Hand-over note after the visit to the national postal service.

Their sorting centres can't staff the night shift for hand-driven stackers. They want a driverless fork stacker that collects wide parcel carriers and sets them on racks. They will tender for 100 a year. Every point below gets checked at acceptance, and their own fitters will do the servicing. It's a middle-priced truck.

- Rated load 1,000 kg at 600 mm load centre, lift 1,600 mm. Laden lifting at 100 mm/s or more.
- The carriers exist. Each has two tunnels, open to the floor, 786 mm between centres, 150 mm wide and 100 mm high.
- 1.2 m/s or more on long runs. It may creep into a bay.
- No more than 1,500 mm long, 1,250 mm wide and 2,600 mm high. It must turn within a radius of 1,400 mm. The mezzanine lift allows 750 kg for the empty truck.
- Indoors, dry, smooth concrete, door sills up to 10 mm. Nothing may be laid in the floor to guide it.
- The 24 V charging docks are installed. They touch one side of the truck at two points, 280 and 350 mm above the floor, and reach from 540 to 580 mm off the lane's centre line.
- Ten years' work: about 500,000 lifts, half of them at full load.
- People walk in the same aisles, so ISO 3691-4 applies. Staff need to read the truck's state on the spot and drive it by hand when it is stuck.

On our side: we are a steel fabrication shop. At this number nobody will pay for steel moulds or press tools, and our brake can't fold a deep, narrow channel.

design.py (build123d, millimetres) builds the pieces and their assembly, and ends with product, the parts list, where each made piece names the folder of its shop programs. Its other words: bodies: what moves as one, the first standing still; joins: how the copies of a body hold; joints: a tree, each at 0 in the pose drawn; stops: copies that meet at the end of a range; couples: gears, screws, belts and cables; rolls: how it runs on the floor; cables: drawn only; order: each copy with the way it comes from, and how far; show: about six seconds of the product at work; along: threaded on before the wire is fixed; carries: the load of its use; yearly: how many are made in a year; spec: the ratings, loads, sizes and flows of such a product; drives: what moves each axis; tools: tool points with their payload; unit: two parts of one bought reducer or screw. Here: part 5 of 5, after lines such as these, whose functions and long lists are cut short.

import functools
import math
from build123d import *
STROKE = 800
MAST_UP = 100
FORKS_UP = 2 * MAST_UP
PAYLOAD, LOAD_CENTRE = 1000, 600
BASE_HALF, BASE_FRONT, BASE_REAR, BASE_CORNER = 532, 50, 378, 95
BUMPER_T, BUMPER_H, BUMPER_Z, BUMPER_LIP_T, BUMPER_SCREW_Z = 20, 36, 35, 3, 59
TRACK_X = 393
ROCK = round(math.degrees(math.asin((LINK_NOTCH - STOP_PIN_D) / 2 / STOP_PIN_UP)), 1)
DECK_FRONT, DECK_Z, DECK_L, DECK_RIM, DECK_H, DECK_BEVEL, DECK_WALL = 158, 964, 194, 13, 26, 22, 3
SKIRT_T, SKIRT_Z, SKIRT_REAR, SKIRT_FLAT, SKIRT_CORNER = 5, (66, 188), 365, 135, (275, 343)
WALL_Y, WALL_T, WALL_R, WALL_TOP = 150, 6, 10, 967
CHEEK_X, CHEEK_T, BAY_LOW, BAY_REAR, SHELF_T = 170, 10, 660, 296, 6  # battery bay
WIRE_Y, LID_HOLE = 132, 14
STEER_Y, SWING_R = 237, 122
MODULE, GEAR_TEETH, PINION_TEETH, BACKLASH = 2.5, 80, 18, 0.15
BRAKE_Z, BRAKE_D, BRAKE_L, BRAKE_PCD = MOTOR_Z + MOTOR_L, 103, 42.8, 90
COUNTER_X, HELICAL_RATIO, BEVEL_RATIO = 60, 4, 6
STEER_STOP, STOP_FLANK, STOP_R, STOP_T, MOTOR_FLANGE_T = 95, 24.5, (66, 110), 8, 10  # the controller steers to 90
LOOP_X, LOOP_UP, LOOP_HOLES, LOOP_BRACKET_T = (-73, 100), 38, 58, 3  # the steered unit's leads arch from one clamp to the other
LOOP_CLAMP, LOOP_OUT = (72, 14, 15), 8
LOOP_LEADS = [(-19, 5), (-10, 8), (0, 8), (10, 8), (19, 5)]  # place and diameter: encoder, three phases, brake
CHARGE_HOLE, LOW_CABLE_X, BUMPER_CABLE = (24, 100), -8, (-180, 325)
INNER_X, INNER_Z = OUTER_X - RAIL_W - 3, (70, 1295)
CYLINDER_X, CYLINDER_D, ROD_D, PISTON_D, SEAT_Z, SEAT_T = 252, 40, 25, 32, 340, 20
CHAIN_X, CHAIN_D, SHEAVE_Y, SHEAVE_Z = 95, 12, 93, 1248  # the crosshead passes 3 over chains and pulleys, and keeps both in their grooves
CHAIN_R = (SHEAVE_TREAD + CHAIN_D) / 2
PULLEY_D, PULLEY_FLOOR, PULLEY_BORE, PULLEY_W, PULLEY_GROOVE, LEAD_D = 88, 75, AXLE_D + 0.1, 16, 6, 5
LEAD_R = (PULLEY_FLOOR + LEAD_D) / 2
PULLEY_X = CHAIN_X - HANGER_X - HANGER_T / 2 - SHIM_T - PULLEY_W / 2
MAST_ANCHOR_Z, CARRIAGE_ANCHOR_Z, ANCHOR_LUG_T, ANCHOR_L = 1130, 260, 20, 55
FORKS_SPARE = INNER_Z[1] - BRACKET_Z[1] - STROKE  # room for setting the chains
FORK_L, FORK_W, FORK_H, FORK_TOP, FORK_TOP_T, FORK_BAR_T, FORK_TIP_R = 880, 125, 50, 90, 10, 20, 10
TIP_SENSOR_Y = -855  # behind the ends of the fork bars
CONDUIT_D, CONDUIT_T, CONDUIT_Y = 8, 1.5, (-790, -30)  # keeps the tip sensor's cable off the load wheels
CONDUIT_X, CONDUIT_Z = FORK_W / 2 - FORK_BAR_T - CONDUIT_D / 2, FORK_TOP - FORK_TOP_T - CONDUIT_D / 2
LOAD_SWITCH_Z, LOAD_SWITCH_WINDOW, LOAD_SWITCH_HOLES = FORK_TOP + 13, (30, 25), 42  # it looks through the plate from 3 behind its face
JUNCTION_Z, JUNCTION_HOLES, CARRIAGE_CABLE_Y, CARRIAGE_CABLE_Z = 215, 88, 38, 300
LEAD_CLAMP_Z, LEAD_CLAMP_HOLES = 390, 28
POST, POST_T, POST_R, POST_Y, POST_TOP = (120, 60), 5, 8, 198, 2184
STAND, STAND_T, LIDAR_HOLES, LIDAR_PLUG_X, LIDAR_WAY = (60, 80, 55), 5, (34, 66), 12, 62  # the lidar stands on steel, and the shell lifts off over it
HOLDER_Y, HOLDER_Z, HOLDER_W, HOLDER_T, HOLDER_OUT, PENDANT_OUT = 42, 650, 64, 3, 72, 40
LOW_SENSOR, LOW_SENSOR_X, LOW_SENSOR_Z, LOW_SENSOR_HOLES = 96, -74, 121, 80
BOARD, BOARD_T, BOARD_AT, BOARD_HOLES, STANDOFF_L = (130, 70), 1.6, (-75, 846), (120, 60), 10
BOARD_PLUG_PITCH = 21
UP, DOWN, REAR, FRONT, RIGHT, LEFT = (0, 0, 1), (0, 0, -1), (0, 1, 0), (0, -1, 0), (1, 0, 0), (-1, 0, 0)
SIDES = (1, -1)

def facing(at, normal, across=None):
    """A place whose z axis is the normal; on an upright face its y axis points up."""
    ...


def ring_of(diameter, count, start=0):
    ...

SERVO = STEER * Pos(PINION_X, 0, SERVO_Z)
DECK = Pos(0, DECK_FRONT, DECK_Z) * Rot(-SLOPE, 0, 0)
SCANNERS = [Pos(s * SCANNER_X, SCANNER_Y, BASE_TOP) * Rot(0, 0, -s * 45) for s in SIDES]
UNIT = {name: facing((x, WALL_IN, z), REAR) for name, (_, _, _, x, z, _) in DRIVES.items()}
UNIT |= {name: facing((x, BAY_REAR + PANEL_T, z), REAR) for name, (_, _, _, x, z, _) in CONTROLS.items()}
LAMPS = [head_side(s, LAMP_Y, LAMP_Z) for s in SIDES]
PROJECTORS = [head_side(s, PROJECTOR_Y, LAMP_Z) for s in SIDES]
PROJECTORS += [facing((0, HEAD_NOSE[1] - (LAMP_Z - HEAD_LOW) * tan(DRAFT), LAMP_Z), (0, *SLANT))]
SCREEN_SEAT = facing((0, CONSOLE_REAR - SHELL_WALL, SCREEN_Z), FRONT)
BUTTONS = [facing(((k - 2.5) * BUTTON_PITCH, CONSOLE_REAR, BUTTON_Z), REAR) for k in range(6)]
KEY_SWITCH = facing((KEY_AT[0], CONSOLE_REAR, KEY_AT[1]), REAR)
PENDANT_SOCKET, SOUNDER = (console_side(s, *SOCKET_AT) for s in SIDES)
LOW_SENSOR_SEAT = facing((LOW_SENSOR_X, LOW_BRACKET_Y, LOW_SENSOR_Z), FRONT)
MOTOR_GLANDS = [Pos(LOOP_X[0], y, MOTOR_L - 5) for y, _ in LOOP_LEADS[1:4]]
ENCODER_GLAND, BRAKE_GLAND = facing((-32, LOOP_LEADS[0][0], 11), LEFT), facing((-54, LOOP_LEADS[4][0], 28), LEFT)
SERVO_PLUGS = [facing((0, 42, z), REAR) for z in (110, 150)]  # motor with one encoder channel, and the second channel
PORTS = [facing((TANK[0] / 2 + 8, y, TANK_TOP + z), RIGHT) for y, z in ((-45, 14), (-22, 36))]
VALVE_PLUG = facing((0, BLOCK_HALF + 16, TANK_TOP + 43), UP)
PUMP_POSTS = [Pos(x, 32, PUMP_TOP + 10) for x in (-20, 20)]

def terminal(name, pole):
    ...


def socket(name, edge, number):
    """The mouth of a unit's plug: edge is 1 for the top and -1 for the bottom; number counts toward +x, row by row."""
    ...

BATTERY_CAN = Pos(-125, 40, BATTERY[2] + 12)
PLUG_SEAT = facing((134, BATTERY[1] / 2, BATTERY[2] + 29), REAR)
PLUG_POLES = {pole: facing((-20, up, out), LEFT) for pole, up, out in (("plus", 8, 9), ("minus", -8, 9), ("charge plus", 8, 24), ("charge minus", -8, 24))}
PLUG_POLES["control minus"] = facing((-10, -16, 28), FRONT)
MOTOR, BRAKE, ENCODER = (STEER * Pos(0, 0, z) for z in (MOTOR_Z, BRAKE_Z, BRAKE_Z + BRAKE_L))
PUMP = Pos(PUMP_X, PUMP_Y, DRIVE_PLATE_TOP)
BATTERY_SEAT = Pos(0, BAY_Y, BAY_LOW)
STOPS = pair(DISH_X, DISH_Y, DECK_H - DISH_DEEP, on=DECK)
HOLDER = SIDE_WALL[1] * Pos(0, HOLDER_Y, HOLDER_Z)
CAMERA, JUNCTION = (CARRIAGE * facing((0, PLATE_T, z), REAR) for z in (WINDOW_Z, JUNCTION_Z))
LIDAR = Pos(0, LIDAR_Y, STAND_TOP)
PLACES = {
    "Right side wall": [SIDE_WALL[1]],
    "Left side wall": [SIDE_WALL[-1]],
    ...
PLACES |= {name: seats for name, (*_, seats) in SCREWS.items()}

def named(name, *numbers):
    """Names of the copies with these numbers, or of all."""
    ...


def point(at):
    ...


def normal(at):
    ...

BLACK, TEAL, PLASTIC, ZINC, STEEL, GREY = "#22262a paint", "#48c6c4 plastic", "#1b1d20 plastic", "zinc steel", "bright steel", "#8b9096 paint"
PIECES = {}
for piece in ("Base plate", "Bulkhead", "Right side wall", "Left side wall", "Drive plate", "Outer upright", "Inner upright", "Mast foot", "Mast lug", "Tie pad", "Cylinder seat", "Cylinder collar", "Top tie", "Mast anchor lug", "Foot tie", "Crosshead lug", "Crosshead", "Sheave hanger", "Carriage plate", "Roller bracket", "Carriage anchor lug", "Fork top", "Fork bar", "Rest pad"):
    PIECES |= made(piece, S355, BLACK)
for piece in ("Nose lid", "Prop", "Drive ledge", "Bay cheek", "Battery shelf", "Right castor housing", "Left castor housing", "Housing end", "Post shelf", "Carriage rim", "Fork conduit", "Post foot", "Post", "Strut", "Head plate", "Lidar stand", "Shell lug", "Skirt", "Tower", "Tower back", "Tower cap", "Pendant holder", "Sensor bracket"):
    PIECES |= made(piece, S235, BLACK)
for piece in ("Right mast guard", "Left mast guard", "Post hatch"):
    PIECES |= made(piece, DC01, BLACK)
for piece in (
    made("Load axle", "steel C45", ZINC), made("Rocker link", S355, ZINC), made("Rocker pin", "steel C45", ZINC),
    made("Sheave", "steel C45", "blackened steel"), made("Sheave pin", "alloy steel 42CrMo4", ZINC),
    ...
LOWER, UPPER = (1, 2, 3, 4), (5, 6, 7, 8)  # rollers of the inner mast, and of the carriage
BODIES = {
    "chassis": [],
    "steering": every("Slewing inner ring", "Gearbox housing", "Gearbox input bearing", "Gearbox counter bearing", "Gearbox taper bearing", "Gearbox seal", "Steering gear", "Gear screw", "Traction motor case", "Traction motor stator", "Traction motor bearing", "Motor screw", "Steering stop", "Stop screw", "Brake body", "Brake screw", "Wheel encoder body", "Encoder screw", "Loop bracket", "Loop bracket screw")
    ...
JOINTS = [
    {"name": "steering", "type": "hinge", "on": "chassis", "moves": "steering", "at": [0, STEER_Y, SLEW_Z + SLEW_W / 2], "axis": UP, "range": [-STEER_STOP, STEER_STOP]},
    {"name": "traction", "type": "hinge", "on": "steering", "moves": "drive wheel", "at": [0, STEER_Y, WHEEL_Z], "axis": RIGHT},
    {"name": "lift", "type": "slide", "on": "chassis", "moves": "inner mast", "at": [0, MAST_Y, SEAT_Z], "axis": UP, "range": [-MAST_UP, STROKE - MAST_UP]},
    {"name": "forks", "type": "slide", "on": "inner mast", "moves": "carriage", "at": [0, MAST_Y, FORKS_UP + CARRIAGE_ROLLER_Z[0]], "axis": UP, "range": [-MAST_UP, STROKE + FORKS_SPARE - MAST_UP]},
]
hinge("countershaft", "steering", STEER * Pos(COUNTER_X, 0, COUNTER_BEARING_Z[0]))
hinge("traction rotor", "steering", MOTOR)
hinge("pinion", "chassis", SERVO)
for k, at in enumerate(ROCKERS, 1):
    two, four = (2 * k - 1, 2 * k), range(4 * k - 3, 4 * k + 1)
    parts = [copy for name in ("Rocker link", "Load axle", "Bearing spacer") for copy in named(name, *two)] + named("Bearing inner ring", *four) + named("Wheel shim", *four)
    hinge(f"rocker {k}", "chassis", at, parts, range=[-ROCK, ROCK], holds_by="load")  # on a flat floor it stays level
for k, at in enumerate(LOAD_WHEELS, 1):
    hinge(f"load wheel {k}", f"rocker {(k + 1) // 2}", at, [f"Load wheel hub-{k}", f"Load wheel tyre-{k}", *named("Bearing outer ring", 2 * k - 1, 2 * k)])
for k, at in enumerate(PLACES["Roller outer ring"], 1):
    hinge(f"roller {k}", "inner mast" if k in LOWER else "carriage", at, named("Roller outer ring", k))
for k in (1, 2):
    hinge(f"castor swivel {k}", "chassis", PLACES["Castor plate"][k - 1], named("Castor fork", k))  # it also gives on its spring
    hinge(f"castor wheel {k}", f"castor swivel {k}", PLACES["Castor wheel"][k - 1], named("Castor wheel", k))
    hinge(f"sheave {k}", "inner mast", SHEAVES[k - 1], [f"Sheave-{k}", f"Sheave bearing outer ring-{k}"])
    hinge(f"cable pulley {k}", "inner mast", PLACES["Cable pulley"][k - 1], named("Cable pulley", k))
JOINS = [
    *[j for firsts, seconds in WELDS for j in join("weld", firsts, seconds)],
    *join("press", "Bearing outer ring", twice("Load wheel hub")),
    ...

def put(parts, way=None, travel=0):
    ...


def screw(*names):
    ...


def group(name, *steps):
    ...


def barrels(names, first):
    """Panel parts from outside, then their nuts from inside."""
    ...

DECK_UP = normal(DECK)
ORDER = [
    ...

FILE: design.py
    # tower, bumper and covers
    group("tower", put("Tower"), put("Tower back", REAR, 30), put("Tower cap", LEFT, 30)), put("@tower", UP, 110), *screw("Tower screw"),
    group("contacts", put(["Charging block", "Charging contact"]), put("Contact nut", LEFT, 20)), put("@contacts", RIGHT, 40), *screw("Contact screw"),
    put("Scanner", UP, 40), *screw("Scanner screw"), put("Cable clip", UP, 20), *screw("Clip screw"), put("Bumper", REAR, 350), *screw("Bumper screw"),
    put("Skirt", REAR, 130), *screw("Skirt screw"), put("Dock receiver", REAR, 20),
    put("Pendant holder", RIGHT, 30), *screw("Holder screw"), put("Pendant", UP, 110),
    group("deck", put("Deck"), *barrels(["Emergency stop body", "Emergency stop head"], 1)),
    {"put": ["@deck"], "path": [[round(DECK_H * v, 2) for v in DECK_UP], [0, 260, 0]]}, *screw("Deck screw"),
    group(
        "screen", put("Screen housing"), put(["Screen case", "Screen glass"], FRONT, 130), put("Screen bezel", REAR, 20), *screw("Screen screw"),
        *barrels("Push button", 3), *barrels("Key switch", 9), *barrels("Pendant socket", 10), *barrels("Sounder", 11),
    ),
    put("@screen", REAR, 150), *screw("Housing screw"),
    put("Cover", normal(DECK * Rot(-90, 0, 0)), 230), *screw("Cover screw"),  # slides in under the deck, and comes off alone
]


def plug(name, edge, number):
    return UNIT[name] * socket(name, edge, number)


def pole(name, which):
    return BATTERY_SEAT * PLUG_SEAT * PLUG_POLES[which] if name == "Battery plug" else UNIT[name] * terminal(name, which)


def board_plug(edge, number):
    return PLACES["IO board"][0] * facing(((2 - number) * BOARD_PLUG_PITCH, edge * BOARD[1] / 2, BOARD_T + 2), (0, edge, 0), RIGHT)


def behind(at, depth, across=0):
    """The terminal at the back of a part in a panel."""
    return at * facing((across, 0, -depth), DOWN)


def course(body, d, start, *onward):
    """Out of one terminal, round each corner at 3.2 diameters' radius, and into the other."""
    line = [start.position, *map(Vector, onward[:-1]), onward[-1].position]
    points = [(line[0], start.z_axis.direction)]
    for before, corner, after in zip(line, line[1:], line[2:]):
        a, b = (corner - before).normalized(), (after - corner).normalized()
        half = math.radians(a.get_angle(b)) / 2
        back, inward = 3.2 * d * math.tan(half), 3.2 * d * (1 / math.cos(half) - 1)
        points += [(corner - a * back, a), (corner + (b - a).normalized() * inward, (a + b).normalized()), (corner + b * back, b)]
    points.append((line[-1], -onward[-1].z_axis.direction))
    apart = [p for p, following in zip(points, points[1:]) if (p[0] - following[0]).length > 1] + points[-1:]
    return [[body, [round(v, 2) for v in at], [round(v, 4) for v in way]] for at, way in apart]


def cable(d, finish, *way, body="chassis"):
    return {"d": d, "finish": finish, "through": course(body, d, *way)}


def steering_lead(number, finish, gland, *onward):
    """Rises through the clamp on the steered unit and arches to the one under the shelf, which is furthest away when the wheel runs straight."""
    aside, d = LOOP_LEADS[number]
    x, y, half = LOOP_X[0], STEER_Y + aside, LOOP_CLAMP[1] / 2
    corner = [(x, y, gland.position.Z)] * (normal(gland) != list(UP))
    turning = course("steering", d, gland, *corner, facing((x, y, BRAKE_Z + BRAKE_L + LOOP_UP + half), DOWN))
    return {"d": d, "finish": finish, "through": turning + course("chassis", d, facing((LOOP_X[1] - half, y, BAY_LOW - SHELF_T - LOOP_OUT), RIGHT), *onward)}


def over_mast(d, finish, x, radius, chassis, carriage):
    """From the chassis up over a sheave or pulley, and down to the carriage."""
    z = SHEAVE_Z + MAST_UP
    arc = [["inner mast", [x, SHEAVE_Y + radius * c, z + radius * s], [0, -s, c]] for c, s in ring_of(2, 8)[:5]]
    return {"d": d, "finish": finish, "through": chassis + arc + carriage}


def carriage_lead(side, hanging, *inside):
    """Chain-grade cable. It hangs in a spare loop inside the nose, slides through the lid, and is drawn down by its spring."""
    x, rear, front = side * PULLEY_X, SHEAVE_Y + LEAD_R, SHEAVE_Y - LEAD_R
    loop = [(side * LEAD_LOOP[0], rear + 7, LEAD_LOOP[1]), (x, rear, LEAD_LOOP[1]), facing((x, rear, MAST_ANCHOR_Z), DOWN)]
    clamp = facing((x, front, FORKS_UP + LEAD_CLAMP_Z + 10), DOWN)
    return over_mast(LEAD_D, SIGNAL, x, LEAD_R, course("chassis", LEAD_D, *inside, *loop), course("carriage", LEAD_D, clamp, *[(side * u, front, FORKS_UP + z) for u, z in hanging[:-1]], hanging[-1]))


def chain(x):
    """Leaf chain BL444, 44.5 kN, drawn as a round cable."""
    eye = ANCHOR_L - 6
    ends = [["chassis", [x, SHEAVE_Y + CHAIN_R, MAST_ANCHOR_Z + eye], UP]], [["carriage", [x, SHEAVE_Y - CHAIN_R, FORKS_UP + CARRIAGE_ANCHOR_Z + eye], DOWN]]
    return over_mast(CHAIN_D, "blackened steel", x, CHAIN_R, *ends)


def fork_leads(side):
    """From the junction box, behind the carriage plate, to a fork's load switch and tip sensor."""
    x, y, top, low = side * TRACK_X, CARRIAGE_CABLE_Y, FORKS_UP + CARRIAGE_CABLE_Z, FORKS_UP + CONDUIT_Z
    conduit, tip = x + side * CONDUIT_X, x + side * 10
    box = [facing((side * across, y, FORKS_UP + JUNCTION_Z + 25), UP) for across in (24, 8)]
    return [
        cable(4, SIGNAL, box[0], (side * 24, y, top - 3), (x, y, top - 3), facing((x, y, FORKS_UP + LOAD_SWITCH_Z + 10), UP), body="carriage"),
        cable(4, SIGNAL, box[1], (side * 8, y, top + 3), (conduit, y, top + 3), (conduit, y, low), (conduit, CONDUIT_Y[0] - 15, low), (tip, TIP_SENSOR_Y + 25, low), facing((tip, TIP_SENSOR_Y + 9, low), REAR), body="carriage"),
    ]


RED, POWER, SIGNAL, NETWORK, HOSE = "#b0281e plastic", "black rubber", "#2a2d31 plastic", "#2f7d4a plastic", "black rubber"
TOP, BOTTOM, LEAD_LOOP = 1, -1, (98, 800)

# Rails
#   25.6 V, 160 A: battery plug > fuse > contactor > traction drive and pump controller, 25 mm2; the minus returns by the traction drive.
#   25.6 V, 60 A peak: contactor > 50 A fuse > steering drive, 2 x 10 mm2.
#   Charging, 100 A: tower contacts > the battery plug's charge poles, 16 mm2; they are dead until the dock answers.
#   24 V, 8 A: the main fuse's 10 A tap > key switch > converter, whose minus returns to the battery plug, 1.5 mm2.
#     Converter > computer, safety controller, Ethernet switch and IO board, two cores each.
#     The control cables take it on to the three drives, for their logic and to precharge them before the contactor closes.
# Drivers and inputs
#   Traction motor, three cores of 16 mm2: traction drive. Steering servo with one encoder channel, a hybrid cable: steering drive.
#   Pump motor: pump controller. Lowering valve (1 A), lamps, projectors and sounder: outputs of the IO board.
#   Buttons, the high limit switch, load switches and tip sensors: inputs of the IO board.
#   Emergency buttons, pendant, scanners, bumper, wheel encoder, the servo's second channel and the low limit switch: safety controller.
#     It switches both leads of the brake (1 A), the lowering valve's feed, the contactor's coil and the drives' safe torque off.
#     It allows 0.3 m/s with the forks ahead or over 300 up. Its control cables carry CAN, and the wheel encoder's signal on to the traction drive.
#   Lidar and cameras: Ethernet switch, with their supply. Screen, low sensor, dock receiver, battery and draw-wire encoder: computer.
# The harness is tied to the frame every 150 mm; its ties, edge trim, lugs, loose plugs and hose fittings are not drawn
CABLES = [
    *[chain(s * CHAIN_X) for s in SIDES],
    *[lead for s in SIDES for lead in fork_leads(s)],
    {"d": 1, "finish": STEEL, "through": [["chassis", [0, WIRE_Y, WALL_TOP - 2], UP], ["inner mast", [0, WIRE_Y, INNER_Z[1] + MAST_UP - 12], UP]]},
    *[cable(3, SIGNAL, a, point(a * Pos(0, 0, 12)), point(b * Pos(0, 0, 12)), b) for a, b in ((behind(p, 32, -4), behind(q, 32, 4)) for p, q in zip(BUTTONS, BUTTONS[1:]))],
    # power
    cable(9, RED, pole("Battery plug", "plus"), (181, 304, 917), (216, 245, 864), pole("Main fuse", "in")),
    cable(9, RED, pole("Main fuse", "out"), (235, 267, 836), (235, 267, 763), pole("Main contactor", "in")),
    cable(9, RED, pole("Main contactor", "traction"), (239, 267, 729), (250, 267, 610), pole("Traction drive", "plus")),
    cable(9, RED, pole("Main contactor", "pump"), (201, 269, 729), (177, 269, 931), (-154, 269, 931), (-248, 269, 820), pole("Pump controller", "plus")),
    cable(9, RED, pole("Main contactor", "steering"), (220, 267, 729), (208, 267, 672), pole("Steering fuse", "in")),
    cable(6.5, RED, pole("Steering fuse", "out"), (242, 259, 672), (261, 259, 629), (261, 259, 431), (250, 259, 407), pole("Steering drive", "plus")),
    cable(9, POWER, pole("Battery plug", "minus"), (250, 304, 901), (250, 304, 575), pole("Traction drive", "minus")),
    cable(9, POWER, pole("Traction drive", "pump minus"), (190, 269, 610), (190, 253, 906), (-204, 253, 906), (-204, 267, 820), pole("Pump controller", "minus")),
    cable(6.5, POWER, pole("Traction drive", "steering minus"), (250, 263, 540), (250, 263, 451), (230, 263, 407), pole("Steering drive", "minus")),
    cable(9, RED, pole("Pump controller", "motor plus"), (-230, 248, 730), (-230, 272, 696), PUMP * PUMP_POSTS[0]),
    cable(9, POWER, pole("Pump controller", "motor minus"), (-190, 246, 730), (-190, 272, 701), PUMP * PUMP_POSTS[1]),
    steering_lead(1, POWER, MOTOR * MOTOR_GLANDS[0], (127, 227, 646), (190, 273, 505), pole("Traction drive", "W")),
    steering_lead(2, POWER, MOTOR * MOTOR_GLANDS[1], (124, 237, 646), (220, 276, 505), pole("Traction drive", "V")),
    steering_lead(3, POWER, MOTOR * MOTOR_GLANDS[2], (123, 247, 646), (168, 264, 587), (250, 264, 505), pole("Traction drive", "U")),
    cable(8, POWER, pole("Steering drive", "motor"), (210, 307, 365), (122.5, 307, 456), SERVO * SERVO_PLUGS[0]),
    cable(8, RED, behind(PLACES["Charging contact"][0], 22), (410, 128, 350), (410, 142, 102), (320, 179, 102), (230, 179, 102), (230, 319, 328), (230, 319, 917), pole("Battery plug", "charge plus")),
    cable(8, POWER, behind(PLACES["Charging contact"][1], 22), (430, 128, 280), (414, 116, 190), (414, 116, 88), (320, 174, 88), (221, 174, 88), (221, 319, 315), (221, 319, 901), pole("Battery plug", "charge minus")),
    # hydraulic hoses, 400 bar
    cable(10, HOSE, PUMP * PORTS[0], (-113, 195, 455), (-113, 182, 419), (-113, 182, 205), (-252, 182, 205), (-252, 101, 205), behind(PLACES["Cylinder barrel"][1], SEAT_T + 16)),
    cable(10, HOSE, PUMP * PORTS[1], (-131, 218, 477), (-59, 158, 417), (114, 158, 417), (252, 182, 274), (252, 182, 205), (252, 101, 205), behind(PLACES["Cylinder barrel"][0], SEAT_T + 16)),
    # drives: control, encoders, brake and valve
    cable(5, SIGNAL, plug("Safety controller", BOTTOM, 3), (78, 335, 655), (220, 259, 593), pole("Traction drive", "control")),
    cable(5, SIGNAL, pole("Traction drive", "link"), (190, 257, 540), (210, 257, 513), (210, 257, 407), pole("Steering drive", "control")),
    cable(5, SIGNAL, plug("Safety controller", TOP, 4), (18, 315, 786), (-254, 315, 786), (-254, 297, 775), pole("Pump controller", "control")),
    steering_lead(0, SIGNAL, ENCODER * ENCODER_GLAND, (132, 218, 646), (132, 315, 646), (58, 315, 645), plug("Safety controller", BOTTOM, 6)),
    steering_lead(4, SIGNAL, BRAKE * BRAKE_GLAND, (126, 256, 646), (126, 281, 646), (78, 315, 646), plug("Safety controller", BOTTOM, 7)),
    cable(4, SIGNAL, SERVO * SERVO_PLUGS[1], (122.5, 315, 496), (122.5, 315, 597), (38, 315, 663), plug("Safety controller", BOTTOM, 5)),
    cable(4, SIGNAL, board_plug(BOTTOM, 0), (-117, 309.6, 781), (-210, 313, 781), PUMP * VALVE_PLUG),
    cable(4, SIGNAL, plug("Safety controller", TOP, 3), (78, 335, 786), (205, 335, 763), pole("Main contactor", "coil")),
    # control supply and buses
    cable(3, RED, pole("Main fuse", "tap"), (246, 223, 864), (47, 223, 961), (47, 223, 1044), behind(KEY_SWITCH, 32, -4)),
    cable(3, RED, behind(KEY_SWITCH, 32, 4), (39, 223, 1044), (39, 223, 963), (106, 285, 963), (106, 345, 834), (106, 345, 664), (131, 323, 664), plug("DC converter", BOTTOM, 1)),
    cable(3, POWER, pole("Battery plug", "control minus"), (144, 323, 788), (164, 323, 762), (164, 323, 664), (143, 323, 664), plug("DC converter", BOTTOM, 2)),
    cable(4, RED, plug("DC converter", TOP, 0), (119, 323, 783), (78, 315, 783), plug("Safety controller", TOP, 7)),
    cable(4, RED, plug("DC converter", TOP, 1), (131, 323, 787), (90, 315, 787), plug("Ethernet switch", BOTTOM, 1)),
    cable(4, RED, plug("DC converter", TOP, 2), (143, 323, 791), (-7, 323, 791), (-7, 323, 896), (-33, 309.6, 896), board_plug(TOP, 4)),
    cable(4, RED, plug("DC converter", BOTTOM, 0), (119, 323, 661), (-40, 323, 661), (-55, 331, 661), plug("Navigation computer", BOTTOM, 3)),
    cable(4, NETWORK, plug("Navigation computer", TOP, 3), (-65, 331, 796), (46, 331, 796), (70, 315, 796), plug("Ethernet switch", BOTTOM, 0)),
    cable(4, NETWORK, plug("Navigation computer", TOP, 4), (-45, 331, 783), (18, 335, 783), plug("Safety controller", TOP, 0)),
    cable(4, SIGNAL, plug("Navigation computer", TOP, 0), (-125, 331, 804), (-137, 330, 904), (-117, 309.6, 904), board_plug(TOP, 0)),
    cable(4, SIGNAL, plug("Navigation computer", BOTTOM, 0), (-115, 331, 661), (-158, 304, 661), (-158, 304, 907), (-125, 266, 907), BATTERY_SEAT * BATTERY_CAN),
    # stop circuit
    cable(4, SIGNAL, plug("Safety controller", TOP, 5), (38, 315, 811), (7, 309.6, 846), PLACES["IO board"][0] * facing((-BOARD[0] / 2, 0, BOARD_T + 2), LEFT)),
    cable(4, SIGNAL, behind(STOPS[0], 45), (226, 209.1, 897), (226, 304, 783), (75, 304, 783), (58, 315, 783), plug("Safety controller", TOP, 6)),
    cable(4, SIGNAL, behind(STOPS[1], 45), (-226, 209.5, 899), (38, 335, 899), plug("Safety controller", TOP, 1)),
    cable(4, SIGNAL, behind(PENDANT_SOCKET, 20), (64, 234.5, 1021), (64, 217, 953), (64, 320, 953), (58, 335, 953), plug("Safety controller", TOP, 2)),
    cable(6, POWER, PENDANT_SOCKET * Pos(0, 0, 32), (215, 242.4, 1021), (293, 308, 972), (292, 308, 430), (323.2, 194, 430), HOLDER * facing((PENDANT_OUT, 0, -95), DOWN)),
    cable(5, SIGNAL, SCANNERS[0] * facing((0, -36, 8), FRONT), (422, 266, 73), (203, 266, 73), (203, 266, 518), (58, 335, 667), plug("Safety controller", BOTTOM, 2)),
    cable(5, SIGNAL, SCANNERS[1] * facing((0, -36, 8), FRONT), (-422, 266, 73), (-106, 266, 73), (-106, 304, 73), (-106, 304, 656), (18, 335, 656), plug("Safety controller", BOTTOM, 0)),
    cable(4, SIGNAL, facing((BUMPER_CABLE[0], BASE_REAR, BUMPER_Z), FRONT), (*BUMPER_CABLE, BUMPER_Z), (-180, 325, 77), (-117, 311, 77), (-117, 311, 661), (3, 311, 661), (18, 315, 661), plug("Safety controller", BOTTOM, 4)),
    cable(4, SIGNAL, PLACES["Limit switch"][0] * Pos(0, 0, 18), (170, 276, 220), (201, 276, 220), (201, 276, 635), (96, 276, 635), (38, 335, 635), plug("Safety controller", BOTTOM, 1)),
    # sensors on the chassis and the carriage
    cable(4, SIGNAL, LOW_SENSOR_SEAT * facing((LOW_SENSOR / 2, -21, 14), RIGHT), (LOW_CABLE_X, 66, 100), (LOW_CABLE_X, 66, 68), (LOW_CABLE_X, 119, 68), (-86, 119, 68), (-136, 169, 68), (-136, 312, 68), (-110, 312, 68), (-110, 312, 641), (-95, 331, 667), plug("Navigation computer", BOTTOM, 1)),
    cable(4, SIGNAL, behind(PLACES["Dock receiver"][0], SKIRT_T + 2), (0, 345, 172), (-104, 312, 172), (-104, 312, 661), (-75, 331, 661), plug("Navigation computer", BOTTOM, 2)),
    cable(4, SIGNAL, PLACES["Limit switch"][1] * Pos(0, 0, 18), (0, 147, 878), (0, 178, 893), (0, 336, 893), (-75, 336, 796), (-75, 309.6, 796), board_plug(BOTTOM, 2)),
    cable(4, SIGNAL, facing((-30, WALL_Y + 2, 935), REAR), (-30, 247, 935), (-105, 331, 889), plug("Navigation computer", TOP, 1)),
    carriage_lead(1, [(PULLEY_X, 285), (22, 285), CAMERA * facing((-22, -35, 28), FRONT)], plug("Ethernet switch", TOP, 2), (100, 315, 894), (100, 157, 894), (98, 140, 894)),

    carriage_lead(-1, [(PULLEY_X, JUNCTION_Z), JUNCTION * facing((35, 0, 28), RIGHT)], board_plug(BOTTOM, 1), (-96, 309.6, 793), (-64, 312, 793), (-64, 312, 894), (-98, 312, 894), (-98, 140, 894)),
    # screen housing and head
    cable(5, NETWORK, SCREEN_SEAT * Pos(0, -30, 30), (0, 222, 1083), (0, 222, 955), (-85, 331, 955), plug("Navigation computer", TOP, 2)),
    cable(4, SIGNAL, behind(BUTTONS[0], 32, 4), (-104, 219, 994), (-75, 219, 994), (-75, 219, 962), (-75, 309.6, 890), board_plug(TOP, 2)),
    cable(4, SIGNAL, behind(SOUNDER, 32), (-88, 235.7, 1021), (-80, 214, 1021), (-80, 214, 915), (-114, 214, 915), (-114, 309, 915), (-96, 309.6, 891), board_plug(TOP, 1)),
    cable(5, NETWORK, behind(LIDAR, 10, LIDAR_PLUG_X), (12, 312, 2212), (10, POST_Y, 2212), (10, POST_Y, 958), (80, 315, 958), plug("Ethernet switch", TOP, 1)),
    cable(5, NETWORK, PLACES["Obstacle camera"][0] * Pos(0, 0, 10), (0, 335, 2214), (0, POST_Y, 2214), (0, POST_Y, 958), (60, 315, 958), plug("Ethernet switch", TOP, 0)),
    cable(4, SIGNAL, behind(PROJECTORS[1], 20, 4), (-80, 211, 2217.5), (-10, POST_Y, 2217.5), (-10, POST_Y, 950), (-54, 309.6, 950), board_plug(TOP, 3)),
    cable(3, SIGNAL, behind(PROJECTORS[1], 20, -4), (-96, 219, 2218.3), (-96, 276, 2218.3), behind(LAMPS[1], 20, 4)),
    cable(3, SIGNAL, behind(LAMPS[1], 20, -4), (-36, 284, 2215.2), (-36, 358, 2218.3), (-4, 358, 2218.3), behind(PROJECTORS[2], 20, 4)),
    cable(3, SIGNAL, behind(PROJECTORS[2], 20, -4), (4, 358, 2218.3), (36, 358, 2218.3), (36, 284, 2215.2), behind(LAMPS[0], 20, 4)),
    cable(3, SIGNAL, behind(LAMPS[0], 20, -4), (96, 276, 2218.3), (96, 219, 2218.3), behind(PROJECTORS[0], 20, 4)),
]
LOAD_POINTS = [[s * TRACK_X, -LOAD_CENTRE, FORKS_UP + FORK_TOP] for s in SIDES]

product = {
    "name": "Wide slim stacker AGV",
    "yearly": 100,
    "pieces": PIECES,
    "bodies": BODIES,
    "joins": JOINS,
    "joints": JOINTS,
    "stops": [
        {"joint": "lift", "at": -MAST_UP, "between": ["Cylinder rod-1", "Cylinder barrel-1"]},
        {"joint": "lift", "at": STROKE - MAST_UP, "between": ["Cylinder rod-1", "Cylinder barrel-1"]},
        # The cylinders end the lift 12 before the carriage meets the crosshead
        {"joint": "forks", "at": -MAST_UP, "between": ["Roller bracket-1", "Foot tie-1"]},
        {"joint": "forks", "at": STROKE + FORKS_SPARE - MAST_UP, "between": ["Roller bracket-1", "Crosshead-1"]},
        *[{"joint": "steering", "at": s * STEER_STOP, "between": ["Steering stop-1", "Servo plate-1"]} for s in SIDES],
        *[{"joint": f"rocker {k}", "at": s * ROCK, "between": [f"Rocker link-{k + 1}", f"Stop pin-{k}"]} for k in (1, 2) for s in SIDES],
    ],
    "couples": [
        {"follows": "forks", "drive": "lift", "ratio": 1, "cable": True},  # through the two leaf chains
        {"follows": "pinion", "drive": "steering", "ratio": -GEAR_TEETH / PINION_TEETH, "between": ["Steering pinion-1", "Steering gear-1"]},
        {"follows": "countershaft", "drive": "traction", "ratio": BEVEL_RATIO, "between": ["Gearbox countershaft-1", "Gearbox output-1"], "unit": True},
        {"follows": "traction rotor", "drive": "countershaft", "ratio": -HELICAL_RATIO, "between": ["Gearbox input-1", "Gearbox countershaft-1"], "unit": True},
    ],
    "drives": [
        # 4.8 N m x 24 x 0.92; 3000 rpm gives 1.37 m/s. The brake slows the empty truck at 0.25 g; its legs would lift at 0.4 g
        {"joint": "traction", "by": ["Traction motor stator-1", "Traction motor rotor-1"], "rated": 105, "peak": 300, "speed": 750, "brake": True},
        # 35 N m x 80 / 18 x 0.97; 3000 rpm / 200
        {"joint": "steering", "by": ["Steering servo case-1", "Steering servo shaft-1"], "rated": 150, "peak": 300, "speed": 90},
        # both pistons of 32 together, at 160 and 180 bar, 6 l/min; the brake is the power pack's check valve
        {"joint": "lift", "by": ["Cylinder barrel-1", "Cylinder rod-1"], "rated": 25700, "peak": 28900, "speed": 60, "brake": True},
    ],
    "tools": [{"on": f"Fork top-{k}", "at": at, "payload_kg": PAYLOAD / 2} for k, at in enumerate(LOAD_POINTS, 1)],
    "rolls": {"along": FRONT, "wheels": [["traction", "Drive wheel tyre-1"], *[[f"load wheel {k}", f"Load wheel tyre-{k}"] for k in LOWER], *[[f"castor wheel {k}", f"Castor wheel-{k}"] for k in (1, 2)]], "driven_by": "traction"},
    "carries": [{"on": named("Fork top"), "newtons": PAYLOAD * 9.81}],
    "cables": CABLES,
    "order": ORDER,
    "show": [
        {"move": {"lift": -MAST_UP}, "seconds": 0.7},
        {"move": {"traction": 360}, "seconds": 1.3},
        {"move": {"lift": STROKE - MAST_UP}, "seconds": 1.8},
        {"move": {"traction": 0, "lift": 0}, "seconds": 1.6},
        {"move": {"steering": 90}, "seconds": 0.7},
        {"move": {"steering": 0}, "seconds": 0.6},
    ],
    "spec": {
        "size": [None, None, 2300], "grams": 650000, "volts": 24,
        "loads": [{"on": f"Fork top-{k}", "newtons": PAYLOAD * 9.81 / 2, "way": DOWN, "at": at} for k, at in enumerate(LOAD_POINTS, 1)],
    },
}
